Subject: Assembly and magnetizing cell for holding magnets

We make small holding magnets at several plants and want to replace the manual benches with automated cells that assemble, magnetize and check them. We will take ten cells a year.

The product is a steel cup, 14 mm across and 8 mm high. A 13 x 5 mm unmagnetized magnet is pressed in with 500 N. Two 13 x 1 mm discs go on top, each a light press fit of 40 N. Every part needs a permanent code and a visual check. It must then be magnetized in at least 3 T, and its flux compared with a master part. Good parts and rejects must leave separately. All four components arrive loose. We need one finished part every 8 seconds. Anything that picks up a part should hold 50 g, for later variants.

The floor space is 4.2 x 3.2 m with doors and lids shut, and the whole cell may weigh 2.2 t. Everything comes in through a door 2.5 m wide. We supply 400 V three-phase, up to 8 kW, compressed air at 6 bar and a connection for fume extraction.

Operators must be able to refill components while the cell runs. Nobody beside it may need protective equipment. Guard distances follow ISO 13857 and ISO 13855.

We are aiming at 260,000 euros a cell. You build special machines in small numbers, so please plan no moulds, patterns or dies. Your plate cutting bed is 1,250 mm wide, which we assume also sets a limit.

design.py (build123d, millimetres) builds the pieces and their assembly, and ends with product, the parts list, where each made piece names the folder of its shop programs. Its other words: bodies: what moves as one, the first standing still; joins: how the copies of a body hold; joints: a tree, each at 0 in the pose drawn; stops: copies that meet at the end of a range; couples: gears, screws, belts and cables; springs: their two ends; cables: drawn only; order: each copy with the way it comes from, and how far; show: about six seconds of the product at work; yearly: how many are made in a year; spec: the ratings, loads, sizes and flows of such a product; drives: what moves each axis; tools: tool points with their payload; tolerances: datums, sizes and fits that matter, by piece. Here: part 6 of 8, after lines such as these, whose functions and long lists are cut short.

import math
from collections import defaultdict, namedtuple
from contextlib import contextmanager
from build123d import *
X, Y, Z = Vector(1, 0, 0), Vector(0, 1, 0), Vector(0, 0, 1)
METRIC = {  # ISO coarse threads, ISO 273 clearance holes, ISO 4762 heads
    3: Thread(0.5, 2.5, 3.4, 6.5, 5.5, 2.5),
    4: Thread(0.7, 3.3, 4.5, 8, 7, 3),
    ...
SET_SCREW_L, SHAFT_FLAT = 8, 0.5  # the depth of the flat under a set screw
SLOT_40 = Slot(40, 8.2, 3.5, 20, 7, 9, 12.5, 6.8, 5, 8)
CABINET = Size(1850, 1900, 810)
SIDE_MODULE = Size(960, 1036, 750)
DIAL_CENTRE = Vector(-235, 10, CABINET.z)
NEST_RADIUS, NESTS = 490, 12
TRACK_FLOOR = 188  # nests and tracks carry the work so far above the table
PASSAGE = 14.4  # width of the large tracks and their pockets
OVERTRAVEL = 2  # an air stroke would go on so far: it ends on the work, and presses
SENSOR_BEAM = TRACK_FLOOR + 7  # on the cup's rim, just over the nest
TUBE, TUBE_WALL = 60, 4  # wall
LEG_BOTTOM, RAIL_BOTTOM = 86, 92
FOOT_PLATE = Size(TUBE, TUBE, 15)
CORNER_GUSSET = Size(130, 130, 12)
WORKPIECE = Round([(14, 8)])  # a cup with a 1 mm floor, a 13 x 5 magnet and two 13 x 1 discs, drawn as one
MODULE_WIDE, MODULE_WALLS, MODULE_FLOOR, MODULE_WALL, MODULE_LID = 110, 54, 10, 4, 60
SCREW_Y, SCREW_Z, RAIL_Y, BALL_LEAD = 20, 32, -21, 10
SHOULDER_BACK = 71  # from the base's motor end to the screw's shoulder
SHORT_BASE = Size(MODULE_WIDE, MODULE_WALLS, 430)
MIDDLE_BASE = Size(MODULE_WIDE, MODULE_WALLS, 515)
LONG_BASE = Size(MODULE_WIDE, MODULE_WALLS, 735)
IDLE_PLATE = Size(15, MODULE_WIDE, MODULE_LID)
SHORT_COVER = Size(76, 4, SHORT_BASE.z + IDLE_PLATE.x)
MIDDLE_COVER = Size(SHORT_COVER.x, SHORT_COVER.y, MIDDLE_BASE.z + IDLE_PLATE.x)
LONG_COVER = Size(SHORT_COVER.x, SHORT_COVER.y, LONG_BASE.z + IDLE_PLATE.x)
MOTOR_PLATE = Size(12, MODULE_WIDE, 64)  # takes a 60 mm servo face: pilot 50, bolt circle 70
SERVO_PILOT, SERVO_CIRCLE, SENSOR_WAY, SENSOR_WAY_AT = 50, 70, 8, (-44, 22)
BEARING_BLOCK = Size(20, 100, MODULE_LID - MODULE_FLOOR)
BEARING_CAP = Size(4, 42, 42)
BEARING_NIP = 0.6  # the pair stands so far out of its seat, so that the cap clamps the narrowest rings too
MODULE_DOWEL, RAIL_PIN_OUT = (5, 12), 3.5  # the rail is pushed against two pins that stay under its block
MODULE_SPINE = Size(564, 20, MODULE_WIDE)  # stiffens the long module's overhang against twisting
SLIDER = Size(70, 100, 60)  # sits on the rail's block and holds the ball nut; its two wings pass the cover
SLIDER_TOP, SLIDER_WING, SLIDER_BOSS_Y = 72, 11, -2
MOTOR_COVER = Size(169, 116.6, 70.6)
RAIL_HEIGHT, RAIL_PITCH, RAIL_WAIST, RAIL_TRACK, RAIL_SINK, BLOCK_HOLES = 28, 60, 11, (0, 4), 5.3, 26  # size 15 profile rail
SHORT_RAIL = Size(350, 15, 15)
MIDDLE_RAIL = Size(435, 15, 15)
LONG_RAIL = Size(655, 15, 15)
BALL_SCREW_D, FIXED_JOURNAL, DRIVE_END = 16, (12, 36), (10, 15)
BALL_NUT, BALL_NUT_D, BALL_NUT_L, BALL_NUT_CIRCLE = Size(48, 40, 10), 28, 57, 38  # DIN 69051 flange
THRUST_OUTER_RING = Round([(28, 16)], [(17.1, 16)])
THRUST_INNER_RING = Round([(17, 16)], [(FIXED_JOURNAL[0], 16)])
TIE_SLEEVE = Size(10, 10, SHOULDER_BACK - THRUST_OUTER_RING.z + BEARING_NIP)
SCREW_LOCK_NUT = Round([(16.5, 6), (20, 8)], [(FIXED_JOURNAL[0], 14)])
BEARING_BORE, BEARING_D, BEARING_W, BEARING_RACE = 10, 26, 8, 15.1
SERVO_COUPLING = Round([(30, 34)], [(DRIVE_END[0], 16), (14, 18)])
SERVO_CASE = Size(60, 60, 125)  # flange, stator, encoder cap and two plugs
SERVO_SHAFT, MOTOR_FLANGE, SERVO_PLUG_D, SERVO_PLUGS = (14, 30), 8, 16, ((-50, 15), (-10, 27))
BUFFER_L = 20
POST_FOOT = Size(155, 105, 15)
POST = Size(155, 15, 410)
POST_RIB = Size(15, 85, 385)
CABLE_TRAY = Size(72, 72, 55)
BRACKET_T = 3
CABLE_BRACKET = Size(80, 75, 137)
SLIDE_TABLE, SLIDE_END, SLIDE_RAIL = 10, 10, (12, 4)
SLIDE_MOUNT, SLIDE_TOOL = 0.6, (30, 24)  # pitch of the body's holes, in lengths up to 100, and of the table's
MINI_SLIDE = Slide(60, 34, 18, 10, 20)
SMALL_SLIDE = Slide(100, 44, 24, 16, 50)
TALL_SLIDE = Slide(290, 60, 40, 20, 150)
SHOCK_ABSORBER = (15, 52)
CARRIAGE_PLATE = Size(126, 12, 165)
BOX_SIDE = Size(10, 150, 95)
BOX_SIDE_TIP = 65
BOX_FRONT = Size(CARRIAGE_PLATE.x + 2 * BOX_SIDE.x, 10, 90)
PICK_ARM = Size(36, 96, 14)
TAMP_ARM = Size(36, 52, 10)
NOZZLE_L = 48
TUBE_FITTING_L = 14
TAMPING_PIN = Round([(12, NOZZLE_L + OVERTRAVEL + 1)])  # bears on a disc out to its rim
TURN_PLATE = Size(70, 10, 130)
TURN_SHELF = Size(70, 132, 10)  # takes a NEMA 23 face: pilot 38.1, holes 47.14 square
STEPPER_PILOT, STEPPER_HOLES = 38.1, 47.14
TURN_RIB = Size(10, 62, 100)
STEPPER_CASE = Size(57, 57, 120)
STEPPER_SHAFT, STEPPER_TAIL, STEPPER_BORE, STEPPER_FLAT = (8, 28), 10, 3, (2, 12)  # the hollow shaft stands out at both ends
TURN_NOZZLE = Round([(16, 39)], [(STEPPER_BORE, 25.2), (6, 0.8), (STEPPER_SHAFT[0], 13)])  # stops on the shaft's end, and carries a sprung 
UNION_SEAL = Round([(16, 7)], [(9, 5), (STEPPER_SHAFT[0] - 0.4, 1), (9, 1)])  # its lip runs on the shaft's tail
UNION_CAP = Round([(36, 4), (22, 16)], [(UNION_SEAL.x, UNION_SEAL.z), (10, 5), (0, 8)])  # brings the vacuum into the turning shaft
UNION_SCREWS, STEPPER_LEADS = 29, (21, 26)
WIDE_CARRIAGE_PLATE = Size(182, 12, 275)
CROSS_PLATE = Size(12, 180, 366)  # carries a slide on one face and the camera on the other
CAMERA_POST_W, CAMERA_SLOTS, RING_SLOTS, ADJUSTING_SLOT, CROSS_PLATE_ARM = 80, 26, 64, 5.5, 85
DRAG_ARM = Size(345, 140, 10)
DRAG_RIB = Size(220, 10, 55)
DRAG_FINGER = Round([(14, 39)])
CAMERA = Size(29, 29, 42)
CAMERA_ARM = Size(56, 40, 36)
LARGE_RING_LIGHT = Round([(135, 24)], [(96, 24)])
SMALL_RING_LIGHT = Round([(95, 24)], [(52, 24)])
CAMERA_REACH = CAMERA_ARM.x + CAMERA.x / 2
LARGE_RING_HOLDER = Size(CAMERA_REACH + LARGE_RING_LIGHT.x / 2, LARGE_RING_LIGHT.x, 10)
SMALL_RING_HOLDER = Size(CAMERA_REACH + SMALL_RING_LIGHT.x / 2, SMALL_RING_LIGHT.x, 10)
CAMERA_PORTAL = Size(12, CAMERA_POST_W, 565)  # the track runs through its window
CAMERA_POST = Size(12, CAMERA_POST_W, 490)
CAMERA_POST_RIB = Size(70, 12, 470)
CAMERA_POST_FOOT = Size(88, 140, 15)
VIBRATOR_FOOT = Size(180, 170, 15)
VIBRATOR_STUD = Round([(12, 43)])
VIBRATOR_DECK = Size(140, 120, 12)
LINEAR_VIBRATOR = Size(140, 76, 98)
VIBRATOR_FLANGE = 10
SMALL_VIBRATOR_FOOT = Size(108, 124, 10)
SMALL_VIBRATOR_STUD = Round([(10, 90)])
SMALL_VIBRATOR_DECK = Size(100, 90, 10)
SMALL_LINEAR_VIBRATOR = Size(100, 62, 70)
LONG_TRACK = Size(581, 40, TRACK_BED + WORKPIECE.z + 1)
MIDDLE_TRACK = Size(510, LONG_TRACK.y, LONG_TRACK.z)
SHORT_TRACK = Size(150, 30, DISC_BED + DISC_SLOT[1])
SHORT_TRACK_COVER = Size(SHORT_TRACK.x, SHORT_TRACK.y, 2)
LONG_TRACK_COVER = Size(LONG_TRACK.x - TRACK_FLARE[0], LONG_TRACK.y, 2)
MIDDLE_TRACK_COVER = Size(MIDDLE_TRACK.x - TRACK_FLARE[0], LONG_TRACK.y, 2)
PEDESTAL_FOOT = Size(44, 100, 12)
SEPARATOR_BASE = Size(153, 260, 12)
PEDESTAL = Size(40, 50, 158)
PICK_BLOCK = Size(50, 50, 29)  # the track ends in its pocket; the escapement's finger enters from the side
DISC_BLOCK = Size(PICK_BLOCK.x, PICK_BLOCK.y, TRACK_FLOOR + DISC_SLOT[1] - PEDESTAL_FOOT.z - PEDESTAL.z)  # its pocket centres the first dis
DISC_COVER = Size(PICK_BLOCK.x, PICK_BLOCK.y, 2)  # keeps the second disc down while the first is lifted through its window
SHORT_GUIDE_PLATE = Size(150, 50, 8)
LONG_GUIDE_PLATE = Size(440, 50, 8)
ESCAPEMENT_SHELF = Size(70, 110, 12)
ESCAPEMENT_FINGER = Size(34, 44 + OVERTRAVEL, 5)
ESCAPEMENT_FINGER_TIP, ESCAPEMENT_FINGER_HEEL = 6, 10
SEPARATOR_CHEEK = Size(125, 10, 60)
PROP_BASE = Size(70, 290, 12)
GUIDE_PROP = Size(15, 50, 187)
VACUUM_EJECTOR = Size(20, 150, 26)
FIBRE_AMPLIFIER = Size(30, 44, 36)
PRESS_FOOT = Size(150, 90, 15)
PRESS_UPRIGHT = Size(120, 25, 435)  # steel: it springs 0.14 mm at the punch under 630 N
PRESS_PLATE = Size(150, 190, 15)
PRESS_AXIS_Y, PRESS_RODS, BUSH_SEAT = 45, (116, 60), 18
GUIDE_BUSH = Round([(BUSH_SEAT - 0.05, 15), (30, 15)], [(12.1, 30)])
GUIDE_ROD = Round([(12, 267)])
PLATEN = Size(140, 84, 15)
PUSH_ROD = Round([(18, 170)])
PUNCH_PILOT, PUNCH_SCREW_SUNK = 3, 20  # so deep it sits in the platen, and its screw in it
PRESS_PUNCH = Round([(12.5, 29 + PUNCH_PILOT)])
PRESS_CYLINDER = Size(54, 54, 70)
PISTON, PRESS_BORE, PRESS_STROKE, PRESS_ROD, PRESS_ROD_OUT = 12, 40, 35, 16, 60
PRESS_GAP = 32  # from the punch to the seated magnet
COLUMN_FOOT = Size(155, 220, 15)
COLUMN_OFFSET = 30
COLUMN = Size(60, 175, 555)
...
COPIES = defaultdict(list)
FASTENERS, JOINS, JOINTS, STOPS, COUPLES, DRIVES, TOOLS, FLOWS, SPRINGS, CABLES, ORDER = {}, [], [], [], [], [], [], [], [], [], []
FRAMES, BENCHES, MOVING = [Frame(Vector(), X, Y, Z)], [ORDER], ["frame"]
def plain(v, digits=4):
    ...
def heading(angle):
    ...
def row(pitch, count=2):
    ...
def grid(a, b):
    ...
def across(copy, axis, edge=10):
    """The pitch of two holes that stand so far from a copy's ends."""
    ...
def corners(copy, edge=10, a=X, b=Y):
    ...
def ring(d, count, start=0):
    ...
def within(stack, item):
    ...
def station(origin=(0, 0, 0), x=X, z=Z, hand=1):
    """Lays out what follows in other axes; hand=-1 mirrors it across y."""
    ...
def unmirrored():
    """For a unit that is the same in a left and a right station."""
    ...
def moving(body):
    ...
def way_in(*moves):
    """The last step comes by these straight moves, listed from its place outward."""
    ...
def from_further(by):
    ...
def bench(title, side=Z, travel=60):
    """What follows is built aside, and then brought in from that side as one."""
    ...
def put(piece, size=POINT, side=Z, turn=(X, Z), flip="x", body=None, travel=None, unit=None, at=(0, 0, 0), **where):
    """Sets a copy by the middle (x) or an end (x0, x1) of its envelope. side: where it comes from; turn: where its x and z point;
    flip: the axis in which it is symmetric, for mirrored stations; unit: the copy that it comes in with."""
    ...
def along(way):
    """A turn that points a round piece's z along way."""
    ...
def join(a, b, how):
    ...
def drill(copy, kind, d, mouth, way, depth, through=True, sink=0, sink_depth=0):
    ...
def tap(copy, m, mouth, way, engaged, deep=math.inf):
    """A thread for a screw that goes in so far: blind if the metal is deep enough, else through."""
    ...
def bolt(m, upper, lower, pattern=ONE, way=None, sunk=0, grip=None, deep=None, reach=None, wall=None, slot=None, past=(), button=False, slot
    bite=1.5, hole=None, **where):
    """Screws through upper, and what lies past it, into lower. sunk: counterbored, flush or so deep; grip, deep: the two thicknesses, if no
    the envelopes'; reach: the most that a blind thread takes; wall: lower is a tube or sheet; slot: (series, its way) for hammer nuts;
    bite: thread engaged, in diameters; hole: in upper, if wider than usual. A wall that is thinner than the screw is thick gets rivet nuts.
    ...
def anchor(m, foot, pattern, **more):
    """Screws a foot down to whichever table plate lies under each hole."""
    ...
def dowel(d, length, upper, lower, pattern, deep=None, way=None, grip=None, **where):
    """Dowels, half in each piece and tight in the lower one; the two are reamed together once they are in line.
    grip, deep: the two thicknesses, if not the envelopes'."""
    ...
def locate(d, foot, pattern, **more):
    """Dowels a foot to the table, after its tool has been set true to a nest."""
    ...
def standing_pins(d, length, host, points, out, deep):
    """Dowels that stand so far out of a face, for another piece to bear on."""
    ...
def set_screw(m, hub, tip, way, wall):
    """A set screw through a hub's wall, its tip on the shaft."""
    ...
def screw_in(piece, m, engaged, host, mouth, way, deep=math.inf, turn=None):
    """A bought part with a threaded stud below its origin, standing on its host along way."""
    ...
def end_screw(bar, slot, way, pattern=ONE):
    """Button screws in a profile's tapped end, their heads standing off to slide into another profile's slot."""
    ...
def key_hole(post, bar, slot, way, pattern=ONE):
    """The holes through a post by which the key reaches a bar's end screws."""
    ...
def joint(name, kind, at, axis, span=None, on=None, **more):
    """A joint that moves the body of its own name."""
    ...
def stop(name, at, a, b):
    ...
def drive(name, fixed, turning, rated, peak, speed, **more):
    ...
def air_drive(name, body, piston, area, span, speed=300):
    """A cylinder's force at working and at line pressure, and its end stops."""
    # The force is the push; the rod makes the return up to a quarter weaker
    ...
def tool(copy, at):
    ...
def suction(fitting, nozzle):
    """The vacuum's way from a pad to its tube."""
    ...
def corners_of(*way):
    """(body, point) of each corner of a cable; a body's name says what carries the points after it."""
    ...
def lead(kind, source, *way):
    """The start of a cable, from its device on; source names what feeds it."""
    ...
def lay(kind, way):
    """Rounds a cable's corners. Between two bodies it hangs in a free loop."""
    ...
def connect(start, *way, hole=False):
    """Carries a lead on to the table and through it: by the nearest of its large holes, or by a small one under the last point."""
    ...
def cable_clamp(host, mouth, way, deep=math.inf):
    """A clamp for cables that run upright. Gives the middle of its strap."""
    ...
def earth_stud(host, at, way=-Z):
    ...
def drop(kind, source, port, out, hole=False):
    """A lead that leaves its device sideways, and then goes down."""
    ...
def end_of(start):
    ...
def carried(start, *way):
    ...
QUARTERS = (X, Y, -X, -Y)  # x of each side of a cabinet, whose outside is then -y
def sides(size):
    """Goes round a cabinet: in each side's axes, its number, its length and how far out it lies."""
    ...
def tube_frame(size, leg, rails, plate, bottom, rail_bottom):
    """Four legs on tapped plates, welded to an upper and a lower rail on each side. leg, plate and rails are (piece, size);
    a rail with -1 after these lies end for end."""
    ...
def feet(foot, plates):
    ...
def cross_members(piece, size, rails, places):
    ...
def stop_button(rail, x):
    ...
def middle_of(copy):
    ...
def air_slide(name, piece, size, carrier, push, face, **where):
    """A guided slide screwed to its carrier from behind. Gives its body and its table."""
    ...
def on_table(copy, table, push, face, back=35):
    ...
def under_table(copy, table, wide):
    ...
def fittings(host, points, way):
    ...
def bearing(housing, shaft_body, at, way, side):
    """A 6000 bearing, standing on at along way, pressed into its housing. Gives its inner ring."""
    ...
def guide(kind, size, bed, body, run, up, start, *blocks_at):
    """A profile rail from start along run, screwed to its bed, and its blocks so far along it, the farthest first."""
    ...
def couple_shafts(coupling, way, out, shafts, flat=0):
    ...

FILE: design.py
def screw_module(name, kind, carriage, covered, dark, blocks):
    """A ball screw axis in its own axes, the first slider at x = carriage; each has a block, and the last holds the nut. Gives base, sliders and leads."""
    base_size, rail_size, cover_size = {"Short":(SHORT_BASE, SHORT_RAIL, SHORT_COVER),"Middle":(MIDDLE_BASE, MIDDLE_RAIL, MIDDLE_COVER),
        "Long":(LONG_BASE, LONG_RAIL, LONG_COVER)}[kind]
    shade, spindle, lengthwise, axis = "Dark" if dark else kind, name + " screw", (Y, X), Vector(0, SCREW_Y, SCREW_Z)
    base = put(shade + " base", base_size, turn=lengthwise, x0=0, z0=0)
    places = [carriage + k * (SLIDER.x + 1) for k in range(blocks)]
    edge = Vector(2 + rail_size.x / 2, RAIL_Y + (rail_size.y + MODULE_DOWEL[0]) / 2, MODULE_FLOOR)
    standing_pins(*MODULE_DOWEL, base, [edge + spot for spot in row(X * (rail_size.x - RAIL_PITCH))], RAIL_PIN_OUT, MODULE_FLOOR)
    runners = guide(kind, rail_size, base, name, X, Z, Vector(2, RAIL_Y, MODULE_FLOOR), *(x - 2 for x in places[::-1]))
    shoulder = base.x1 - SHOULDER_BACK
    first = BUFFER_L + SLIDER.x / 2
    face = shoulder + THRUST_OUTER_RING.z - BEARING_NIP
    last = face - BEARING_BLOCK.x - first
    switches = first - SWITCH_LEAD, first + SWITCH_LEAD, last + SWITCH_LEAD  # limit, home, limit
    for x in switches:
        screw_in("Limit switch", 5, 8, base, (x, SENSOR_WAY_AT[0], MODULE_FLOOR), Z, MODULE_FLOOR)
    buffer_at = Vector(0, RAIL_Y, BUFFER_Z)
    with bench("spindle"):
        screw = put(kind + " ball screw", turn=lengthwise, at=axis + X * shoulder, body=spindle)
        nut = put("Ball nut", BALL_NUT, turn=lengthwise, at=axis, x0=places[-1] + SLIDER.x / 2, body=name, unit=screw)
        sliders = [put("Slider", SLIDER, side=-X, x=x, z1=SLIDER_TOP, body=name, travel=x + SLIDER.x) for x in places[::-1]]
        bolt(5, nut, sliders[0], [Vector(0, p.X, p.Y) for p in ring(BALL_NUT_CIRCLE, 4, 45)])
        with bench("fixed bearing", X):
            housing = put("Bearing block", BEARING_BLOCK, x1=face, z0=MODULE_FLOOR)
            outer = put("Thrust outer ring", THRUST_OUTER_RING, side=X, turn=lengthwise, at=axis, x0=shoulder)
            inner = put("Thrust inner ring", THRUST_INNER_RING, turn=lengthwise, at=axis, x0=shoulder, body=spindle, unit=outer)
            cap = put("Bearing cap", BEARING_CAP, side=X, at=axis, x0=outer.x1)
            bolt(3, cap, housing, corners(cap, 5.5, Y, Z), X, x=face)
            far_buffer = screw_in("Buffer", 4, 6, housing, buffer_at + X * housing.x0, -X)
        put("Screw lock nut", SCREW_LOCK_NUT, side=X, turn=lengthwise, at=axis, x0=inner.x1, body=spindle)
    for slider, block in zip(sliders, runners):
        bolt(4, slider, block, grid(X * BLOCK_HOLES, Y * BLOCK_HOLES), Z, sunk=True, grip=MODULE_WALLS - block.z1, reach=5, z=block.z1)
    bolt(5, base, housing, [Y * y for y in BEARING_BLOCK_SCREWS], -Z, sunk=True, z=MODULE_FLOOR)
    dowel(*MODULE_DOWEL, base, housing, [Y * y for y in BEARING_BLOCK_DOWELS], way=-Z, z=MODULE_FLOOR)
    with bench("idle end", -X):
        idle = put("Idle plate", IDLE_PLATE, x1=0, z0=0)
        join(bearing(idle, spindle, axis, -X, X), screw,"press")
        near_buffer = screw_in("Buffer", 4, 6, idle, buffer_at, X)
    bolt(4, idle, base, row(across(base, Y, 15)), sunk=True, z=MODULE_FLOOR / 2)
    dowel(*MODULE_DOWEL, idle, base, [Y * y for y in IDLE_PLATE_DOWELS], z=MODULE_FLOOR / 2)
    coupling = put("Servo coupling", SERVO_COUPLING, side=X, turn=lengthwise, at=axis, x0=shoulder + FIXED_JOURNAL[1], body=spindle)
    plate = put("Motor plate", MOTOR_PLATE, side=X, x0=base.x1, z0=0)
    bolt(4, plate, base, [Y * y for y in MOTOR_PLATE_SCREWS], z=MODULE_FLOOR / 2)
    dowel(*MODULE_DOWEL, plate, base, [Y * y for y in MOTOR_PLATE_DOWELS], z=MODULE_FLOOR / 2)
    put("Tie sleeve", TIE_SLEEVE, turn=lengthwise, x0=face, y=TIE_BOLT_Y, z=BUFFER_Z)
    bolt(5, plate, housing, way=X, x=housing.x1, y=TIE_BOLT_Y, z=BUFFER_Z)
    servo = put("Servo case", SERVO_CASE, side=X, turn=(Z if covered else Y, -X), at=axis, x0=plate.x1)
    rotor = put("Servo rotor", turn=(-Y, -X), at=middle_of(servo), body=spindle, unit=servo)
    bolt(4, servo, plate, [Vector(0, p.X, p.Y) for p in ring(SERVO_CIRCLE, 4, 45)], grip=MOTOR_FLANGE)
    couple_shafts(coupling, X, Z, (DRIVE_END[0], SERVO_SHAFT[0]), SHAFT_FLAT)
    cover = put(shade + " cover", cover_size, turn=lengthwise, x0=idle.x0, z0=MODULE_LID)
    for support in (idle, housing):
        bolt(3, cover, support, row(Y * COVER_SCREWS), button=True)
    if covered:
        cowl = put("Dark motor cover" if dark else "Motor cover", MOTOR_COVER, side=X, x0=plate.x0, z=plate.z, travel=MOTOR_COVER.x)
        for way in (Y, -Y):
            bolt(3, cowl, plate, way=way, button=True, deep=MODULE_WIDE / 2 - SCREW_Y - SERVO_PILOT / 2 + 1 if way == Y else None, y=way.Y * plate.y1)
    span = plain((first - carriage, last - places[-1]))
    joint(name,"slide", (carriage, RAIL_Y, block.z), X, span)
    joint(spindle,"hinge", axis + X * shoulder, X)
    stop(name, span[0], sliders[-1], near_buffer)
    stop(name, span[1], sliders[0], far_buffer)
    COUPLES.append({"follows":spindle,"drive":name,"ratio":-360 / BALL_LEAD,"between":[screw.name, nut.name],"unit":True})
    drive(name, servo, rotor, 700, 2100, 500)  # 1.27 N m x 2 pi x 0.9 / 10 mm
    out = (cowl if covered else servo).x1 + 25
    plugs = [servo.spot(0, -SERVO_CASE.x / 2 - high + 7, z - SERVO_PLUG_D / 2) for z, high in SERVO_PLUGS]
    leads = [lead(kind,"Servo drive", plug, (out, plug.Y, plug.Z)) for kind, plug in zip((SIGNAL_LEAD, MOTOR_LEAD), plugs)]
    y, z = SENSOR_WAY_AT
    for x in switches:
        aside = [(x + 20, y - 5, z), (switches[-1] + 10, y - 5, z)] if x < switches[-1] else []
        leads.append(lead(SIGNAL_LEAD,"Controller", (x + 3, y, z), *aside, (housing.x0 + 12, y, z), (out, y, z)))
    return base, sliders[::-1], leads


def handler(name, kind, back, end, carriage, head, covered=True, dark=False, detour=(), heavy=False):
    """A module on edge on a ribbed post. x runs outward from the dial, the tools work along y = 0, and the module's back is at y = back.
    A heavy head rides on two blocks, and its module has a spine."""
    length = {"Short":SHORT_BASE,"Middle":MIDDLE_BASE,"Long":LONG_BASE}[kind].z
    with bench(name + " handler", travel=150):
        foot = put("Post foot", POST_FOOT, x=end - POST_BACK, y0=back, z0=0)
        post = put("Dark post" if dark else "Post", POST, x=foot.x, y0=back, z0=foot.z1)
        rib = put("Dark post rib" if dark else "Post rib", POST_RIB, x=foot.x, y0=post.y1, z0=foot.z1, side=Y)
        bolt(8, foot, post, row(across(post, X, 25)), sunk=True)
        dowel(6, 20, foot, post, row(across(post, X, 9)))
        bolt(6, foot, rib, sunk=True)
        bolt(6, post, rib, row(Z * RIB_SCREWS), sunk=True)
        with bench("module", -Y), station((end - length, back, MODULE_Z), X, -Y), unmirrored():
            base, sliders, leads = screw_module(name + " travel", kind, carriage - end + length, covered, dark, 1 + heavy)
        bolt(6, post, base, grid(X * MODULE_SCREWS[0], Z * MODULE_SCREWS[1]), sunk=True, deep=MODULE_FLOOR, z=MODULE_Z)
        if heavy:
            spine = put("Module spine", MODULE_SPINE, side=Y, x0=base.x0, y0=back, z=MODULE_Z)
            spots = [X * x + spot for x in SPINE_SCREWS for spot in row(Z * MODULE_SCREWS[1])]
            bolt(6, spine, base, spots, sunk=True, deep=MODULE_FLOOR)
        tray = put("Cable tray", CABLE_TRAY, side=Y, turn=(X, -Z), x=post.x, y1=post.y1 + BRACKET_T, z1=TRAY_Z)
        bolt(4, tray, post, row(across(tray, X, 14)), Y, button=True, y=post.y1)
        with moving(name + " travel"):
            head_leads = head(name, *sliders)
    anchor(8, foot, grid(across(foot, X, 14), Y * FOOT_SCREWS), sunk=True, y=foot.y1 - 14 - FOOT_SCREWS / 2)
    locate(8, foot, row(across(foot, X, 14)), y=foot.y1 - 14 - FOOT_SCREWS / 2)
    under = base.z0 - 30
    strap, _ = (cable_clamp(post, (post.x1, post.y, z), X) for z in LOOM_CLAMPS)

    def down_the_post(k, top):
        x, y, _ = strap + ring(CABLE_CLAMP_BORE / 4, 13)[5 * k % 13]
        return (x, y, top), *((x, y - aside, foot.z1 + ON_TABLE / 2) for aside in (0, *detour))

    for k, start in enumerate(leads):
        x, y, _ = end_of(start)
        connect(start, (x, y, under - 15), *down_the_post(k, under - 15), hole=True)
    bracket = COPIES["Cable bracket"][-1]
    middle = bracket.x0 + sum(JOINTS[[j["name"] for j in JOINTS].index(bracket.body)]["range"]) / 2
    for k, start in enumerate(head_leads):  # a rolling loop, fixed at the middle of the travel
        y, high, low = back - 10 - 5 * k, bracket.z1 - 8, tray.z1 + 4
        x, _, z = end_of(start)
        down = [(x, y, z)] if z > high + 1 else []
        connect(start, bracket.body, *down, (x, y, high), (bracket.x0, y, high),"frame", (middle, y, low), (tray.x1, y, low),
                *down_the_post(len(leads) + k, low), hole=True)


def to_bracket(start, level=None):
    """Takes a lead that rises from a head round the end of its carriage plate."""
    bracket = COPIES["Cable bracket"][-1]
    x, y, z = end_of(start)
    level = level or bracket.z1 - 8
    return carried(start, bracket.body, (x, y, level), (bracket.x1 + 42, y, level))


def air_lead(slide):
    """The twin tube and the reed switches' leads, from the back end of a slide."""
    return lead(AIR_TUBE,"Valve terminal", slide.body, slide.spot(-slide.size.x / 2, -slide.size.y / 4, 0))


def cable_bracket(plate, x):
    bracket = put("Cable bracket", CABLE_BRACKET, side=Y, turn=(-X, -Z), x=x, y0=plate.y1, z1=BRACKET_Z)
    bolt(4, bracket, plate, row(across(bracket, X)), grip=BRACKET_T, button=True, z=bracket.z0 + 15)


def on_slider(plate, slider):
    bolt(5, plate, slider, grid(across(slider, X, 7), across(slider, Z, SLIDER_WING / 2)), sunk=True, x=slider.x, z=slider.z)

def box_head(name, slider):
    """A suction nozzle and a tamping pin, each on its slide, in a box of plates. The nozzle's stroke reaches the track's floor, so it stops on any disc."""
    with bench("head", -Y):
        plate = put("Carriage plate", CARRIAGE_PLATE, x=slider.x, y1=slider.y0, z0=HEAD_BOTTOM)
        lift, table = air_slide(name + " lift","Small slide", SMALL_SLIDE, plate, -Z, -Y, x=plate.x, y1=plate.y0, z0=PICK_SLIDE_Z)
        arm = put("Pick arm", PICK_ARM, side=-Z, x=plate.x, y0=-ARM_NOSE, z1=table.z0, body=table.body)
        under_table(arm, table, X)
        nozzle = screw_in("Suction nozzle", 6, 8, arm, (arm.x, 0, arm.z0), -Z, PICK_ARM.z)
        suction(put("Tube fitting", x=arm.x, z=arm.z1, body=arm.body), nozzle)
        tool(nozzle, (arm.x, 0, arm.z0 - NOZZLE_L))
        vacuum = lead(AIR_TUBE,"Valve terminal", table.body, (arm.x, 0, arm.z1 + 5), (arm.x, 0, arm.z1 + 2 * TUBE_FITTING_L), slider.body,
            (arm.x - 40, lift.y - 20, plate.z))
        cheeks = [put("Box side", BOX_SIDE, side=way, at=way * ((CARRIAGE_PLATE.x + BOX_SIDE.x) / 2) + X * plate.x, y1=plate.y1,
            z1=BOX_TOP) for way in (X, -X)]
        for cheek in cheeks:
            bolt(4, cheek, plate, row(across(cheek, Z, 15)))
        cable_bracket(plate, plate.x)
    on_slider(plate, slider)
    with bench("tamper", -Y, 100):
        front = put("Box front", BOX_FRONT, x=plate.x, y1=cheeks[0].y0, z1=BOX_TOP)
        tamp, table = air_slide(name + " tamp","Small slide", SMALL_SLIDE, front, -Z, Y, x=plate.x + TAMP_OFFSET, y0=front.y1, z0=plate.z0)
        arm = put("Tamp arm", TAMP_ARM, side=-Z, x=table.x, y1=ARM_NOSE, z1=table.z0, body=table.body)
        under_table(arm, table, X)
        bolt(4, arm, put("Tamping pin", TAMPING_PIN, side=-Z, x=arm.x, z1=arm.z0, body=table.body), sunk=True)
    for cheek in cheeks:
        bolt(4, front, cheek, row(Z * (BOX_SIDE_TIP - 25)), z=BOX_TOP - BOX_SIDE_TIP / 2)
    return [to_bracket(start) for start in (air_lead(lift), air_lead(tamp), vacuum)]


def turning_tool(name, table):
    """A hollow-shaft stepper with its nozzle, on a ribbed shelf whose underside is z = 0; the slide lies toward +y.
    The slide runs to its own stop: the work and the motor's bearings feel only the 3 N of the pad's spring."""
    with moving(table.body):
        with bench("shelf", -Y):
            plate = put("Turn plate", TURN_PLATE, y1=table.y0, z0=0)
            shelf = put("Turn shelf", TURN_SHELF, side=-Y, y1=plate.y0, z0=0)
            bolt(4, plate, shelf, row(across(shelf, X)), sunk=True)
            rib = put("Turn rib", TURN_RIB, turn=(-X, Z), side=-Y, y1=plate.y0, z0=shelf.z1, travel=150)
            bolt(4, plate, rib, sunk=True, z=rib.z + 15)
            bolt(4, shelf, rib, sunk=True)
        on_table(plate, table, -Z, -Y, TURN_PLATE_SCREWS - table.z0)
        motor = put("Stepper case", STEPPER_CASE, turn=(X, -Z), z0=shelf.z1)
        rotor = put("Stepper rotor", turn=(X, -Z), at=middle_of(motor), body=name, unit=motor)
        bolt(4, shelf, motor, grid(X * STEPPER_HOLES, Y * STEPPER_HOLES), sunk=True, deep=MOTOR_FLANGE)
        shaft_end, (_, recess, socket) = motor.z0 - STEPPER_SHAFT[1], TURN_NOZZLE.inside
        with moving(name), bench("nozzle", -Z, 25):
            holder = put("Turn nozzle", TURN_NOZZLE, z1=shaft_end + socket[1])
            put("Nozzle ring", z=shaft_end - recess[1] / 2)
            nozzle = screw_in("Suction nozzle", 6, 8, holder, Z * holder.z0, -Z)
        flat = STEPPER_SHAFT[0] / 2 - SHAFT_FLAT
        set_screw(4, holder, (0, -flat, shaft_end + sum(STEPPER_FLAT) / 2), -Y, TURN_NOZZLE.x / 2 - flat)
        with bench("union", travel=25):
            cap = put("Union cap", UNION_CAP, z0=motor.z1)
            join(put("Union seal", UNION_SEAL, side=-Z, z0=cap.z0), cap,"press")
            fitting = screw_in("Tube fitting", 6, 4, cap, Z * cap.z1, Z, UNION_CAP.inside[-1][1])
        bolt(3, cap, motor, row(X * UNION_SCREWS), grip=UNION_CAP.outside[0][1])
        suction(fitting, nozzle)
        joint(name,"hinge", middle_of(motor), Z, (-180, 180))
        drive(name, motor, rotor, 1, 2, 360)
        tool(nozzle, Z * (holder.z0 - NOZZLE_L))
        ports = [(AIR_TUBE,"Vacuum ejector" if name == "B turn" else "Valve terminal", 0, cap.z1 + 5),
            *((kind,"Stepper drive", y, motor.z1) for kind, y in zip((MAINS_WIRE, SIGNAL_LEAD), STEPPER_LEADS))]
        return [lead(kind, source, (0, y, z), (0, y, z + TUBE_FITTING_L), name[0] + " travel", (0, y + 45, z + 85)) for kind, source, y, z in ports]


def turn_head(name, slider):
    with bench("head", -Y):
        plate = put("Carriage plate", CARRIAGE_PLATE, x=slider.x, y1=slider.y0, z0=HEAD_BOTTOM)
        lift, table = air_slide(name + " lift","Small slide", SMALL_SLIDE, plate, -Z, -Y, x=plate.x, y1=plate.y0, z0=TURN_SLIDE_Z)
        cable_bracket(plate, plate.x)
    on_slider(plate, slider)
    with station((plate.x, 0, LOW_SHELF)):
        leads = turning_tool(name + " turn", table)
    return [to_bracket(start) for start in (air_lead(lift), *leads)]


def camera_set(post, camera_z, ring_z, large, fixed=False):
    """A camera over a ring light on x = 0, both on a post toward +x."""
    with bench("camera", -X):
        camera = put("Camera", CAMERA, z=camera_z)
        arm = put("Camera arm", CAMERA_ARM, side=X, x0=camera.x1, z=camera_z)
        bolt(3, arm, camera, row(Z * CAMERA_SCREWS), sunk=CAMERA_ARM.x - 16, reach=4)
    bolt(5, post, arm, row(Y * CAMERA_SLOTS), sunk=fixed, slotted=not fixed)
    with bench("ring light", -X):
        kind, holder_size, light_size = ("Large", LARGE_RING_HOLDER, LARGE_RING_LIGHT) if large else ("Small", SMALL_RING_HOLDER, SMALL_RING_LIGHT)
        holder = put(kind + " ring holder", holder_size, x1=post.x0, z1=ring_z)
        light = put(kind + " ring light", light_size, side=-Z, z1=holder.z0)
        bolt(3, holder, light, ring((light_size.x + light_size.inside[0][0]) / 2, 4, 45), sunk=True)
    bolt(4, post, holder, row(Y * RING_SLOTS), slotted=large, sunk=fixed, y=0)
    aside, top, x = light.y0 - 14, camera.z1 + 8, post.x0 - 5
    down = [] if fixed else [(x, post.y0 - 4, holder.z1 + 8), (x, aside - 10, holder.z1 + 8)]
    picture = lead(SIGNAL_LEAD,"Vision computer", (0, 0, top), (0, 0, top + 22), (x, post.y0 - 4, top + 22), *down)
    return [picture, lead(WIRE_PAIR,"Light board", (0, light.y0, light.z), (0, aside, light.z), *[(x, aside, light.z)] * fixed)]


def camera_leads(leads, x, hole=False):
    """Takes a fixed camera's two leads along to x, and down."""
    for k, start in enumerate(leads):
        _, y, z = end_of(start)
        connect(start, (x + math.copysign(2 * k * DROP_HOLE, x), y, z), hole=hole)


def camera_head(name, *sliders):
    """A turning nozzle, a camera ahead of it, and a finger that drags the row of parts along the track."""
    plate = put("Wide carriage plate", WIDE_CARRIAGE_PLATE, side=-Y, x0=sliders[0].x - WIDE_PLATE_LEAD, y1=sliders[0].y0, z0=HEAD_BOTTOM)
    for slider in sliders:
        on_slider(plate, slider)
    drag, drag_table = air_slide(name + " drag","Tall slide", TALL_SLIDE, plate, -Z, -Y, x1=plate.x1 - 7, y1=plate.y0, z0=TALL_SLIDE_Z)
    cable_bracket(plate, plate.x1 - CABLE_BRACKET.x / 2)
    with bench("cross plate", -X):
        cross = put("Cross plate", CROSS_PLATE, x1=plate.x0, y1=plate.y1, z0=CROSS_PLATE_Z)
        with station((cross.x0 - CAMERA_REACH, 0, 0)):
            leads = camera_set(cross, HEAD_CAMERA_Z, HEAD_RING_Z, False, True)
        lift, table = air_slide(name + " lift","Tall slide", TALL_SLIDE, cross, -Z, X, x0=cross.x1, z0=TALL_SLIDE_Z)
    bolt(5, cross, plate, row(Z * (CROSS_PLATE_ARM - 30)), z=cross.z0 + CROSS_PLATE_ARM / 2)
    with station((table.x1 + TURN_PLATE.y + TURN_SHELF.y - TURN_SHELF.x / 2, 0, LOW_SHELF + TALL_SLIDE.stroke - SMALL_SLIDE.stroke), Y):
        leads += turning_tool(name + " turn", table)
    with moving(drag_table.body):
        with bench("drag arm", -Z):
            arm = put("Drag arm", DRAG_ARM, x0=drag_table.x0 - 5, y0=-FINGER_INSET, z1=drag_table.z0)
            rib = put("Drag rib", DRAG_RIB, x1=arm.x1 - 10, y=DRAG_RIB_Y, z0=arm.z1)
            bolt(4, arm, rib, row(across(rib, X, 60)), sunk=True)
            finger = put("Drag finger", DRAG_FINGER, side=-Z, x=arm.x1 - FINGER_INSET, z1=arm.z0)
            bolt(4, arm, finger, sunk=True)
            screw_in("Drag pad", 6, 8, finger, (finger.x, 0, finger.z0), -Z)
        under_table(arm, drag_table, X)
    return [to_bracket(start, drag.z1 + SHOCK_ABSORBER[1] + 10) for start in (air_lead(lift), air_lead(drag), *leads)]


def vibrator_stand(foot, stud, deck, shaker, x):
    """Four studs on a foot, a deck, and the linear vibrator on it; the last three as (piece, size)."""
    spots = grid(X * (deck[1].x - 36), Y * (deck[1].y - 16))
    studs = [put(*stud, at=spot + X * x, z0=foot.z1) for spot in spots]
    plate = put(*deck, x=x, z0=studs[0].z1)
    for post in studs:
        bolt(5, foot, post, sunk=True)
        bolt(5, plate, post, sunk=True)
    unit = put(*shaker, x=x, z0=plate.z1)
    bolt(4, unit, plate, grid(across(unit, X, 35), across(unit, Y, 6)), grip=VIBRATOR_FLANGE)
    connect(lead(MAINS_WIRE,"Vibrator controller", (x, unit.y0 + 13, unit.z), (x, foot.y0 - 10, unit.z)))
    return unit


def pick_place(foot, pick, end_block, cover):
    """The pedestal, the pocket in which a track ends, and the plate over it; the last two as (piece, size)."""
    pedestal = put("Pedestal", PEDESTAL, x=pick, z0=foot.z1)
    bolt(6, foot, pedestal, row(across(pedestal, Y)), sunk=True)
    pocket = put(*end_block, x=pick, z0=pedestal.z1)
    if pocket.z1 > SENSOR_BEAM:
        for d, z in ((4, SENSOR_BEAM), (SIGNAL_LEAD.d, FIBRE_Z)):  # for a sensor's beam and for a light guide
            drill(pocket,"clear", d, (pick, pocket.y1, z), -Y, PICK_BLOCK.y / 2 - 6)
    plate = put(*cover, x1=pocket.x1, z0=pocket.z1)
    bolt(5, plate, pedestal, row(across(pedestal, Y, 8)), past=[pocket], x=pedestal.x0 + 8)
    return pedestal, plate


def escapement(name, pedestal):
    """Its finger presses the second part to the pocket's wall with 39 N while the first is picked."""
    level = TRACK_FLOOR + 1
    with bench("escapement", -Y):
        shelf = put("Escapement shelf", ESCAPEMENT_SHELF, x=pedestal.x + 5, y1=pedestal.y0, z1=level - MINI_SLIDE.z - SLIDE_TABLE)
        slide, table = air_slide(name,"Mini slide", MINI_SLIDE, shelf, Y, Z, x=pedestal.x + WORKPIECE.x,
            y1=pedestal.y0 - MINI_SLIDE.stroke - SLIDE_END - 2, z0=shelf.z1)
        finger = put("Escapement finger", ESCAPEMENT_FINGER, x=table.x, y1=OVERTRAVEL - WORKPIECE.x / 2 - MINI_SLIDE.stroke, z0=level, body=name)
        bolt(3, finger, table, row(X * SLIDE_TOOL[1]), deep=SLIDE_TABLE, y=finger.y0 + ESCAPEMENT_FINGER_HEEL / 2)
    bolt(5, pedestal, shelf, row(across(pedestal, X, 12)), sunk=15, x=pedestal.x + 5)
    drop(AIR_TUBE,"Valve terminal", (slide.x1, slide.y0 + 8, slide.z), X * 30)
    return shelf


def large_feed(pick, x, track, cover, camera):
    with bench("track", travel=150):
        foot = put("Vibrator foot", VIBRATOR_FOOT, x=x - VIBRATOR_OFFSET, z0=0)
        shaker = vibrator_stand(foot, ("Vibrator stud", VIBRATOR_STUD), ("Vibrator deck", VIBRATOR_DECK), ("Linear vibrator", LINEAR_VIBRATOR), x)
        bar = put(*track, x0=pick + PICK_BLOCK.x / 2 + TRACK_GAP, z0=shaker.z1)
        bolt(4, bar, shaker, grid(X * TRACK_SCREWS, Y * TRACK_SHOULDERS), sunk=6, reach=8, x=shaker.x + 10)
        lid = put(*cover, x0=bar.x0, z0=bar.z1)
        bolt(3, lid, bar, grid(across(lid, X, 40), Y * TRACK_SHOULDERS), button=True)
        if camera:
            with bench("portal", -X, 300):
                portal = put("Camera portal", CAMERA_PORTAL, x0=foot.x0 + PORTAL_INSET, z0=foot.z1)
                with station((portal.x1 + CAMERA_REACH, 0, 0), -X):
                    camera_leads(camera_set(portal, TRACK_CAMERA_Z, TRACK_RING_Z, False), portal.x1 + PORTAL_INSET + 10)
            bolt(6, foot, portal, row(across(portal, Y) / 3, 4), sunk=True)
    anchor(6, foot, corners(foot), sunk=True)


def plain_pick(pick, end_block, cover, gate=None):
    with bench("pick place"):
        foot = put("Pedestal foot", PEDESTAL_FOOT, x=pick, z0=0)
        pedestal, _ = pick_place(foot, pick, end_block, cover)
    anchor(6, foot, row(across(foot, Y)), sunk=True)
    locate(6, foot, row(across(foot, X, 9) + across(foot, Y)))
    if gate:
        escapement(gate, pedestal)


def small_feed(pick):
    plain_pick(pick, ("Disc block", DISC_BLOCK), ("Disc cover", DISC_COVER))
    with bench("track", travel=150):
        foot = put("Small vibrator foot", SMALL_VIBRATOR_FOOT, x=SMALL_VIBRATOR_X, z0=0)
        parts = ("Small vibrator stud", SMALL_VIBRATOR_STUD), ("Small vibrator deck", SMALL_VIBRATOR_DECK), ("Small linear vibrator",
            SMALL_LINEAR_VIBRATOR)
        shaker = vibrator_stand(foot, *parts, foot.x)
        bar = put("Short track", SHORT_TRACK, x0=pick + PICK_BLOCK.x / 2 + TRACK_GAP, z0=shaker.z1)
        lid = put("Short track cover", SHORT_TRACK_COVER, x=bar.x, z0=bar.z1)
        bolt(3, lid, shaker, grid(X * DISC_TRACK_SCREWS[0], Y * DISC_TRACK_SCREWS[1]), past=[bar], reach=6, x=shaker.x + 5)
    anchor(5, foot, corners(foot, 8), sunk=True)


def wide_pick(name, pick):
    with bench("prop"):
        base = put("Prop base", PROP_BASE, x=PROP_X, y1=GUIDE_PROP.y / 2 + 2, z0=0)
        prop = put("Guide prop", GUIDE_PROP, x=base.x, z0=base.z1)
        bolt(6, base, prop, row(across(prop, Y)), sunk=True)
        amplifier = put("Fibre amplifier", FIBRE_AMPLIFIER, x1=base.x1, y0=base.y0 + 20, z0=base.z1)
        bolt(3, amplifier, base, row(across(amplifier, Y, 6)), sunk=22)
    anchor(6, base, row(across(base, Y, 70)), sunk=True, x=base.x0 + 15)
    with bench("pick place"):
        foot = put("Separator base", SEPARATOR_BASE, x1=pick + PICK_BLOCK.x / 2, y1=SEPARATOR_SIDE, z0=0)
        pedestal, plate = pick_place(foot, pick, ("Pick block", PICK_BLOCK), ("Long guide plate", LONG_GUIDE_PLATE))
        shelf = escapement(name, pedestal)
        cheek = put("Separator cheek", SEPARATOR_CHEEK, side=-Y, x1=shelf.x1, y1=shelf.y0, z=shelf.z + 8)
        bolt(5, cheek, shelf, row(across(shelf, X)), sunk=True)
        ejector = put("Vacuum ejector", VACUUM_EJECTOR, x0=foot.x0 + 20, y0=foot.y0 + 50, z0=foot.z1, side=-X)
        bolt(3, ejector, foot, row(across(ejector, Y, 40)), sunk=10)
    anchor(6, foot, corners(foot, 12), sunk=True)
    locate(6, foot, row(across(foot, Y, 12)), x=foot.x0 + 45)
    bolt(5, plate, prop, row(across(prop, Y)))
    behind = foot.y1 + 5  # the light guide looks into the pocket
    lay(SIGNAL_LEAD, corners_of((amplifier.x, amplifier.y1, amplifier.z), (amplifier.x, behind, amplifier.z), (pick, behind, FIBRE_Z),
        (pick, PASSAGE, FIBRE_Z)))
    drop(SIGNAL_LEAD,"Controller", (amplifier.x1, amplifier.y, amplifier.z), X * 25, hole=True)
    for kind, source, z in ((AIR_TUBE,"Valve terminal", 0), (SIGNAL_LEAD,"Controller", CABLE_PITCH)):
        drop(kind, source, (ejector.x, ejector.y0, ejector.z + z), -Y * 55, hole=True)


def radial(angle, hand=1):
    return station(DIAL_CENTRE, heading(angle), hand=hand)


def loading_stations():
    pick = PICK_RADIUS
    with radial(270):
        plain_pick(pick, ("Pick block", PICK_BLOCK), ("Short guide plate", SHORT_GUIDE_PLATE),"A escapement")
        large_feed(pick, FRONT_VIBRATOR_X, ("Long track", LONG_TRACK), ("Long track cover", LONG_TRACK_COVER), True)
    with radial(270, -1):
        handler("A","Middle", A_BACK, A_END, pick, turn_head, covered=False)
    with station(DIAL_CENTRE + (heading(330) - X) * NEST_RADIUS):  # B runs along x through the nest at 330 degrees
        large_feed(B_PICK, END_VIBRATOR_X, ("Middle track", MIDDLE_TRACK), ("Middle track cover", MIDDLE_TRACK_COVER), False)
        wide_pick("B escapement", B_PICK)
        handler("B","Long", B_BACK, B_END, B_CARRIAGE, camera_head, detour=[LOOM_DETOUR], heavy=True)
    for name, angle, hand in (("C", 90, 1), ("D", 60, -1)):
        with radial(angle):
            small_feed(pick)
        with radial(angle, hand):
            handler(name,"Short", BOX_BACK, BOX_END, BOX_CARRIAGE, box_head, dark=hand < 0)


def press():
    with station(DIAL_CENTRE + heading(PRESS_ANGLE) * NEST_RADIUS, heading(60)):
        with bench("press", travel=150):
            plate = put("Press plate", PRESS_PLATE, y=-PRESS_AXIS_Y, z0=PRESS_FOOT.z + PRESS_UPRIGHT.z)
            spots = grid(X * PRESS_RODS[0], Y * PRESS_RODS[1])
            for spot in spots:
                bolt(3, put("Guide bush", GUIDE_BUSH, at=spot, z0=plate.z0), plate, row(Y * BUSH_SCREWS), Z, z=plate.z1)
            cylinder = put("Press cylinder", PRESS_CYLINDER, turn=(X, -Z), z0=plate.z1, travel=60)
            piston = put("Press piston", turn=(X, -Z), z=cylinder.z, body="press", unit=cylinder)
            bolt(5, plate, cylinder, corners(cylinder, 7), sunk=True)
            with moving("press"):
                push = put("Push rod", PUSH_ROD, side=-Z, z1=cylinder.z - PRESS_ROD_OUT)
                tap(push, 10, Z * push.z1, -Z, 15)
                rods = [put("Guide rod", GUIDE_ROD, at=spot, z0=push.z0, travel=GUIDE_ROD.z) for spot in spots]
                platen = put("Platen", PLATEN, side=-Z, z1=push.z0)
                for rod in rods:
                    bolt(5, platen, rod, sunk=True)
                punch = put("Press punch", PRESS_PUNCH, side=-Z, z1=platen.z0 + PUNCH_PILOT)
                drill(punch,"clear", METRIC[4].clear, Z * punch.z0, Z, PRESS_PUNCH.z, True, METRIC[4].sink, PUNCH_SCREW_SUNK)
                bolt(4, punch, push, sunk=PUNCH_SCREW_SUNK, past=[platen], slotted=True)
            upright = put("Press upright", PRESS_UPRIGHT, side=-Z, x=UPRIGHT_OFFSET, y0=plate.y0, z1=plate.z0)
            bolt(8, plate, upright, row(across(upright, X, 20) / 2, 3), sunk=True)
            dowel(6, 20, plate, upright, row(across(upright, X, 40)))
            foot = put("Press foot", PRESS_FOOT, side=-Z, x0=upright.x0, y1=upright.y1 + 5, z0=0)
            bolt(8, foot, upright, row(across(upright, X, 20) / 2, 3), sunk=True)
            dowel(6, 20, foot, upright, row(across(upright, X, 40)))
        anchor(8, foot, grid(across(foot, X, 14), Y * 30), sunk=True, y=foot.y0 + 27)
        locate(8, foot, row(across(foot, X, 32)), y=foot.y0 + 27)
        joint("press","slide", Z * cylinder.z, -Z, (0, PRESS_GAP))  # to the work; over an empty nest it runs on to the piston's end
        air_drive("press", cylinder, piston, math.pi * PRESS_BORE**2 / 4, (0,), 200)
        stop("press", PRESS_GAP, COPIES["Press punch"][0], COPIES["Open workpiece"][1])
        fittings(cylinder, [(12, cylinder.y0, cylinder.z0 + 20), (-12, cylinder.y0, cylinder.z1 - 10)], -Y)
        ports = [(AIR_TUBE, fitting.spot(0, 0, 26)) for fitting in COPIES["Speed fitting"][-2:]] + [(SIGNAL_LEAD, Vector(0, cylinder.y0 + 3, cylinder.z))]
        for kind, port in ports:
            x, y, z = port.X, plate.y0 - 6, port.Z
            connect(lead(kind,"Valve terminal", port, (x, y, z), (x, y, foot.z1 + 6), (x, foot.y0, foot.z1 + 6)), hole=True)


def laser_shroud(head):
    """The cover springs up against the scan head, round its lens, and follows the focus.
    Fume is drawn off beside the work, by a hose to the works' extractor."""
    with within(FRAMES, FRAMES[0]), radial(LASER_ANGLE), station(X * NEST_RADIUS):
        lens = head.spot(0, LASER_LENS[2], -SCAN_HEAD.z / 2)
        with bench("laser shroud"):
            prop = put("Guide prop", GUIDE_PROP, x=SHROUD_PROP_X, z0=0)
            plate = put("Shroud plate", SHROUD_PLATE, z0=prop.z1)
            bolt(5, plate, prop, row(across(prop, Y)), sunk=SHROUD_SCREWS_SUNK)
        bolt(6, COPIES["Rear table"][0], prop, row(across(prop, Y)))
        cover = put("Beam cover", BEAM_COVER, x=lens.X, y=lens.Y, z0=plate.z1 - BEAM_COVER_SEAT.z)
        SPRINGS.append({"copy": cover.name, "from": ["frame", plain(FRAMES[-1].point(lens - Z * BEAM_COVER.z))],
            "to": [head.body, plain(FRAMES[-1].point(lens))]})
        port, low = Vector(plate.x1, 0, plate.z0 + FUME_PORT), CABLE_BEND * FUME_HOSE.d
        drill(plate, "clear", FUME_PORT, port, -X, port.X - SHROUD_GROOVE[0][1], True, FUME_HOSE.d, FUME_SOCKET)
        bend = port + X * (2 * low)
        hose = corners_of(port, bend, (bend.X, 0, low))
    with within(FRAMES, FRAMES[0]):
        x, y = FUME_HOSE_AT
        lay(FUME_HOSE, hose + corners_of((x, y, CABINET.z + low), (x, y, FUME_HOSE.d), (x, CABINET.y / 2 - 3 * TUBE, FUME_HOSE.d)))


def laser_marker():
    with station((*COLUMN_AT, CABINET.z)):
        with bench("laser column", travel=150):
            foot = put("Column foot", COLUMN_FOOT, x=-COLUMN_OFFSET, z0=0)
            lower_ring = bearing(foot,"handwheel", Z * foot.z1, -Z, Z)
            with bench("focus screw"):
                screw = put("Focus screw", FOCUS_SCREW, z0=foot.z1 - FOCUS_SCREW.outside[0][1], body="handwheel")
                nut = put("Focus nut", BALL_NUT, turn=(Y, Z), z0=SADDLE_Z + NUT_BLOCK.z / 2, body="focus", unit=screw)
                carrier = put("Nut block", NUT_BLOCK, side=-Z, z=SADDLE_Z, body="focus", travel=SADDLE_Z + NUT_BLOCK.z)
                bolt(5, nut, carrier, ring(BALL_NUT_CIRCLE, 4, 45))
            column = put("Column", COLUMN, z0=foot.z1, travel=FOCUS_SCREW.z)
            ports = grid(X * COLUMN_PORTS[0], Y * COLUMN_PORTS[1])
            bolt(6, foot, column, ports, sunk=True)
            rib = put("Column rib", COLUMN_RIB, side=-X, turn=(-X, Z), x1=column.x0, z0=foot.z1, travel=100)
            bolt(6, foot, rib, row(across(rib, X, 14)), sunk=True)
            with bench("column cap"):
                cap = put("Column cap", COLUMN_CAP, z0=column.z1)
                upper_ring = bearing(cap,"handwheel", Z * cap.z0, Z, -Z)
            bolt(6, cap, column, ports, sunk=True)
            for inner in (lower_ring, upper_ring):
                join(inner, screw,"press")
            wheel = put("Handwheel", HANDWHEEL, z0=cap.z1 + 1, body="handwheel")
            set_screw(4, wheel, (0, -BEARING_BORE / 2, wheel.z0 + 9), -Y, (HANDWHEEL_HUB - BEARING_BORE) / 2)
            with moving("focus"):
                tongues = [put("Tongue", TONGUE, side=X, at=spot, x0=carrier.x1, z=SADDLE_Z) for spot in row(Y * TONGUE_PITCH)]
                saddle = put("Saddle", SADDLE, side=X, x0=tongues[0].x1, z1=LASER_Z - LASER_SHELF.z)
                for tongue in tongues:
                    bolt(5, saddle, carrier, row(across(tongue, Z, 14)), sunk=True, past=[tongue], bite=2)
                tap(saddle, 6, (saddle.x1, 0, SADDLE_Z), -X, SADDLE.x, SADDLE.x)
                knob = put("Clamp knob", CLAMP_KNOB, side=X, turn=along(X), x0=column.x1, z=SADDLE_Z)  # squeezes the column's wall against the nut block
        anchor(8, foot, grid(X * COLUMN_SCREWS, across(foot, Y, 11)), sunk=True)
        with moving("focus"), within(BENCHES, []) as laser_steps:
            shelf = put("Laser shelf", LASER_SHELF, x0=saddle.x0, z0=saddle.z1)
            bolt(6, shelf, saddle, row(across(saddle, Y, 15) / 2, 3), sunk=True)
            laser = put("Laser body", LASER_BODY, x=LASER_AT[0], y=LASER_AT[1], z0=shelf.z1)
            head = put("Scan head", SCAN_HEAD, x=laser.x, y1=laser.y0 - LASER_NECK[1], z0=laser.z0 - 8, unit=laser)
            bolt(6, shelf, laser, grid(across(laser, X, 20), across(shelf, Y, 20)), x=laser.x)
        laser_shroud(head)
        BENCHES[-1].extend(laser_steps)  # the lens is lowered into the beam cover
        tail = laser.spot(0, LASER_BODY.y / 2 + LASER_GLAND[-1][1], LASER_AXIS_Z)
        bend = [tail + Vector(0, y, -z) * FIBRE_BEND for y, z in ((0.4, 0), (1, 0.6), (1, 1))]
        connect(lead(FIBRE,"Laser source","focus", tail, *bend,"frame", (tail.X, tail.Y - 10, TUBE), (tail.X, tail.Y - 50, TUBE)), hole=True)
        joint("handwheel","hinge", Z * cap.z0, Z, [round(-end * 360 / FOCUS_LEAD) for end in FOCUS_RANGE[::-1]], holds_by=[screw.name, nut.name])
        joint("focus","slide", Z * SADDLE_Z, Z, FOCUS_RANGE, holds_by=[knob.name, column.name])  # the knob is eased first
        for end in FOCUS_RANGE:
            stop("focus", end, tongues[0], column)
        COUPLES.append({"follows":"focus","drive":"handwheel","ratio":-FOCUS_LEAD / 360,"between":[nut.name, screw.name]})

def dial_camera():
    with station(DIAL_CENTRE - X * NEST_RADIUS, -X):
        with bench("dial camera", travel=150):
            post = put("Camera post", CAMERA_POST, x0=CAMERA_REACH, z0=CAMERA_POST_FOOT.z)
            camera_leads(camera_set(post, DIAL_CAMERA_Z, DIAL_RING_Z, True), post.x1 + 10, hole=True)
            foot = put("Camera post foot", CAMERA_POST_FOOT, side=-Z, x0=post.x0 - 3, z0=0)
            bolt(6, foot, post, row(across(post, Y, 14)), sunk=True)
            rib = put("Camera post rib", CAMERA_POST_RIB, side=X, x0=post.x1, z0=foot.z1, travel=100)
            bolt(6, foot, rib, sunk=True)
            bolt(5, post, rib, row(Z * RIB_SCREWS), sunk=True)
        anchor(8, foot, corners(foot, 14), sunk=True)


def flipping_tool(name, slide, table, arm_piece, arm_size, out):
    """A rotary actuator on x = 0 under a slide's table; its arm points along out, and swings down."""
    with moving(table.body):
        with bench("flipper", Y):
            hanger = put("Hanger", HANGER, x0=-ROTARY_ACTUATOR.x / 2, y0=table.y1, z0=table.z0 - HANGER_DROP)
            actuator, flange = rotary(name, (X, Y), Z.cross(out), 90, y0=hanger.y1, z0=hanger.z0)
            bolt(4, hanger, actuator, corners(actuator, 7, X, Z), sunk=True, reach=7)
            arm = put(arm_piece, arm_size, side=Y, turn=(out, out.cross(Y)), at=out * (arm_size.x / 2 - ARM_HEEL), y0=flange.y1, z=flange.z,
                body=name)
            bolt(4, arm, flange, row(X * ROTARY_SCREWS), sunk=True, x=0)
            end = middle_of(arm) + out * (arm_size.x / 2)
            nozzle = screw_in("Suction nozzle", 6, 8, arm, end, out)
            fitting = screw_in("Tube fitting", 6, arm_size.z / 2 + 2, arm, end - out * VACUUM_PORT + Z * (arm_size.z / 2), Z)  # its hole meets the nozzle's
            suction(fitting, nozzle)
            tool(nozzle, end + out * NOZZLE_L)
            port = fitting.spot(0, 0, TUBE_FITTING_L)
        on_table(hanger, table, -Z, Y)
    fixed = Vector(-20, actuator.y, slide.z1)
    air = [lead(kind,"Valve terminal", table.body, (x, actuator.y, actuator.z1), (x, actuator.y, actuator.z1 + 5), slide.body, fixed + X * (x - 10))
        for kind, x in ((AIR_TUBE, 10), (SIGNAL_LEAD, 5))]
    return [air_lead(slide), *air, lead(AIR_TUBE,"Valve terminal", name, port, port + Z * 5, slide.body, fixed + Y * 40)]


def rotary(name, turn, axis, angle, side=None, **where):
    body = put("Rotary actuator", ROTARY_ACTUATOR, side=side or turn[1], turn=turn, **where)
    flange = put("Rotary flange", ROTARY_FLANGE, turn=turn, at=middle_of(body) + turn[1] * ((ROTARY_ACTUATOR.z + ROTARY_FLANGE.z) / 2 + 0.5),
        body=name, unit=body)
    joint(name,"hinge", middle_of(body), axis, (0, angle))
    drive(name, body, flange, 0.9, 1.1, 180)
    return body, flange


def unloader():
    with station(DIAL_CENTRE + heading(210) * NEST_RADIUS):
        with bench("unloader", travel=150):
            foot, post = profile_post(("Profile foot", PROFILE_FOOT), ("Unload post", UNLOAD_POST), *UNLOAD_POST_AT)
            cores = grid(X * SLOT_40.cell, Z * SLOT_40.cell)
            with bench("beam", travel=100):
                beam = put("Unload beam", UNLOAD_BEAM, turn=along(Y), x=post.x, y0=post.y1, z1=post.z1)
                end_screw(beam, SLOT_40, -Y, cores)
                with bench("unload slide", Y):
                    plate = put("Unload plate", UNLOAD_PLATE, x0=beam.x0 - 6, y0=beam.y1, z1=beam.z1 + 5)
                    slide, table = air_slide("unload lift","Small slide", SMALL_SLIDE, plate, -Z, Y, x=FLIP_OFFSET, y0=plate.y1, z0=UNLOAD_SLIDE_Z)
                bolt(8, plate, beam, cores, sunk=True)
            key_hole(post, beam, SLOT_40, -Y, cores)
        profile_anchor(foot)
        for k, start in enumerate(flipping_tool("unload flip", slide, table,"Unload arm", UNLOAD_ARM, -X)):
            x, y, _ = end_of(start)
            lane, level = post.x + CABLE_PITCH * k, slide.z1 + 30
            connect(start, (x, y, level), (lane, post.y0 - 10, level), (lane, post.y0 - 10, ON_TABLE), hole=True)


def profile_post(foot, post, x, y):
    plate = put(*foot, x=x, y=y, z0=0)
    column = put(*post, x=x, y=y, z0=plate.z1)
    bolt(8, plate, column, row(Y * SLOT_40.cell) if post[1].x == SLOT_40.cell else grid(X * SLOT_40.cell, Y * SLOT_40.cell), sunk=True)
    return plate, column


def profile_anchor(foot):
    anchor(6, foot, corners(foot, 8), sunk=True)
    locate(6, foot, row(across(foot, X if foot.size.x > foot.size.y else Y, 8)))


def side_cabinet():
    """Gives the steps that slide the supplies in: these wait until the lanes have been screwed down from below."""
    rail, end_rail = ("Side rail", SIDE_RAIL), ("Side end rail", SIDE_END_RAIL)
    rails = [(rail, rail), (("Side tie rail", SIDE_TIE_RAIL), end_rail), (rail, rail), (end_rail, ("Side button rail", SIDE_END_RAIL))]
    with station(SIDE_CENTRE):
        with bench("side frame", -X):
            legs, lower, upper = tube_frame(SIDE_MODULE, ("Side leg", SIDE_LEG), rails, ("Side foot plate", FOOT_PLATE), LEG_BOTTOM, RAIL_BOTTOM)
            corner = put("Corner gusset", CORNER_GUSSET, x0=upper[3].x1, y0=upper[0].y1, z1=legs[0].z1)
            join(corner, upper[0],"weld")
            join(corner, upper[3],"weld")
            for k, _, out in sides(SIDE_MODULE):
                for leg, where in ((legs[k], {"x1":legs[k].x0}), (legs[k - 1], {"x0":legs[k - 1].x1})):
                    join(put("Panel strip", PANEL_STRIP, side=-Y, y0=DOOR_INSET - out, z=(lower[k].z + upper[k].z) / 2, **where), leg,"weld")
            half = (SHELF.y - TUBE) / 2
            under = cross_members("Side cross member", SIDE_CROSS_MEMBER, lower, (-half, half))
            over = cross_members("Side cross member", SIDE_CROSS_MEMBER, upper, (half,))
            feet("Wide foot", COPIES["Side foot plate"])
        for spot in row(Y * TIE_PITCH):
            spacer = put("Tie spacer", TIE_SPACER, turn=along(X), at=spot, x0=lower[1].x1, z=lower[1].z, travel=60)
            bolt(8, lower[1], COPIES["Main tie rail"][0], wall=TUBE_WALL, sunk=TUBE - TUBE_WALL, past=[spacer])
            from_further(TUBE)
        valves = put("Valve terminal", VALVE_TERMINAL, side=-Z, turn=(X, -Y), x=SIDE_VALVES_X, y=over[0].y, z1=over[0].z0, travel=20)
        bolt(4, valves, over[0], row(across(valves, X)), grip=25, wall=TUBE_WALL)
        shelf = put("Shelf", SHELF, z0=under[0].z1)
        for member in under:
            bolt(4, shelf, member, row(across(shelf, X, 40) / 2, 3), wall=TUBE_WALL)
        with within(BENCHES, []) as supplies:
            for piece, size, where in (("Coil cooler", COIL_COOLER, {"x1": shelf.x1 - 10}), ("Pulse supply", PULSE_SUPPLY, {"x0": shelf.x0})):
                case = put(piece, size, z0=shelf.z1, **where)
                way_in(Z * 10, -X * SIDE_MODULE.x)
                bolt(4, case, shelf, corners(case), grip=4, wall=SHELF.z)
        with station(x=QUARTERS[3]):
            stop_button(upper[3], SIDE_STOP_BOX)
        table = put("Side table", SIDE_TABLE, z1=SIDE_MODULE.z)
        earth_stud(corner, (corner.x0 + 2 * TABLE_SCREW_INSET, corner.y0 + TABLE_SCREW_INSET / 2, corner.z0))
        earth_stud(table, (0, corner.y, table.z0))
        bolt(10, table, corner, wall=CORNER_GUSSET.z, x=corner.x0 + TABLE_SCREW_INSET, y=corner.y0 + TABLE_SCREW_INSET)
        for rail in upper[1::2]:
            bolt(8, table, rail, row(Y * SIDE_TABLE_SCREWS), wall=TUBE_WALL, y=-TUBE)
    return supplies


def side_panels():
    with station(SIDE_CENTRE):
        for k, _, _ in sides(SIDE_MODULE):
            strips = COPIES["Panel strip"][2 * k:2 * k + 2]
            panel = put(*(("Side end panel", SIDE_END_PANEL) if k % 2 else ("Side panel", SIDE_PANEL)), side=-Y, y1=strips[0].y0, z=strips[0].z,
                travel=20)
            for strip in strips:
                bolt(4, panel, strip, row(across(strip, Z)), button=True, wall=PANEL_STRIP.y, x=strip.x)
            join(put("Panel grip", PANEL_GRIP, side=-Y, y1=panel.y0, z=panel.z + GRIP_Z, travel=25), panel,"press")  # it has barbs too
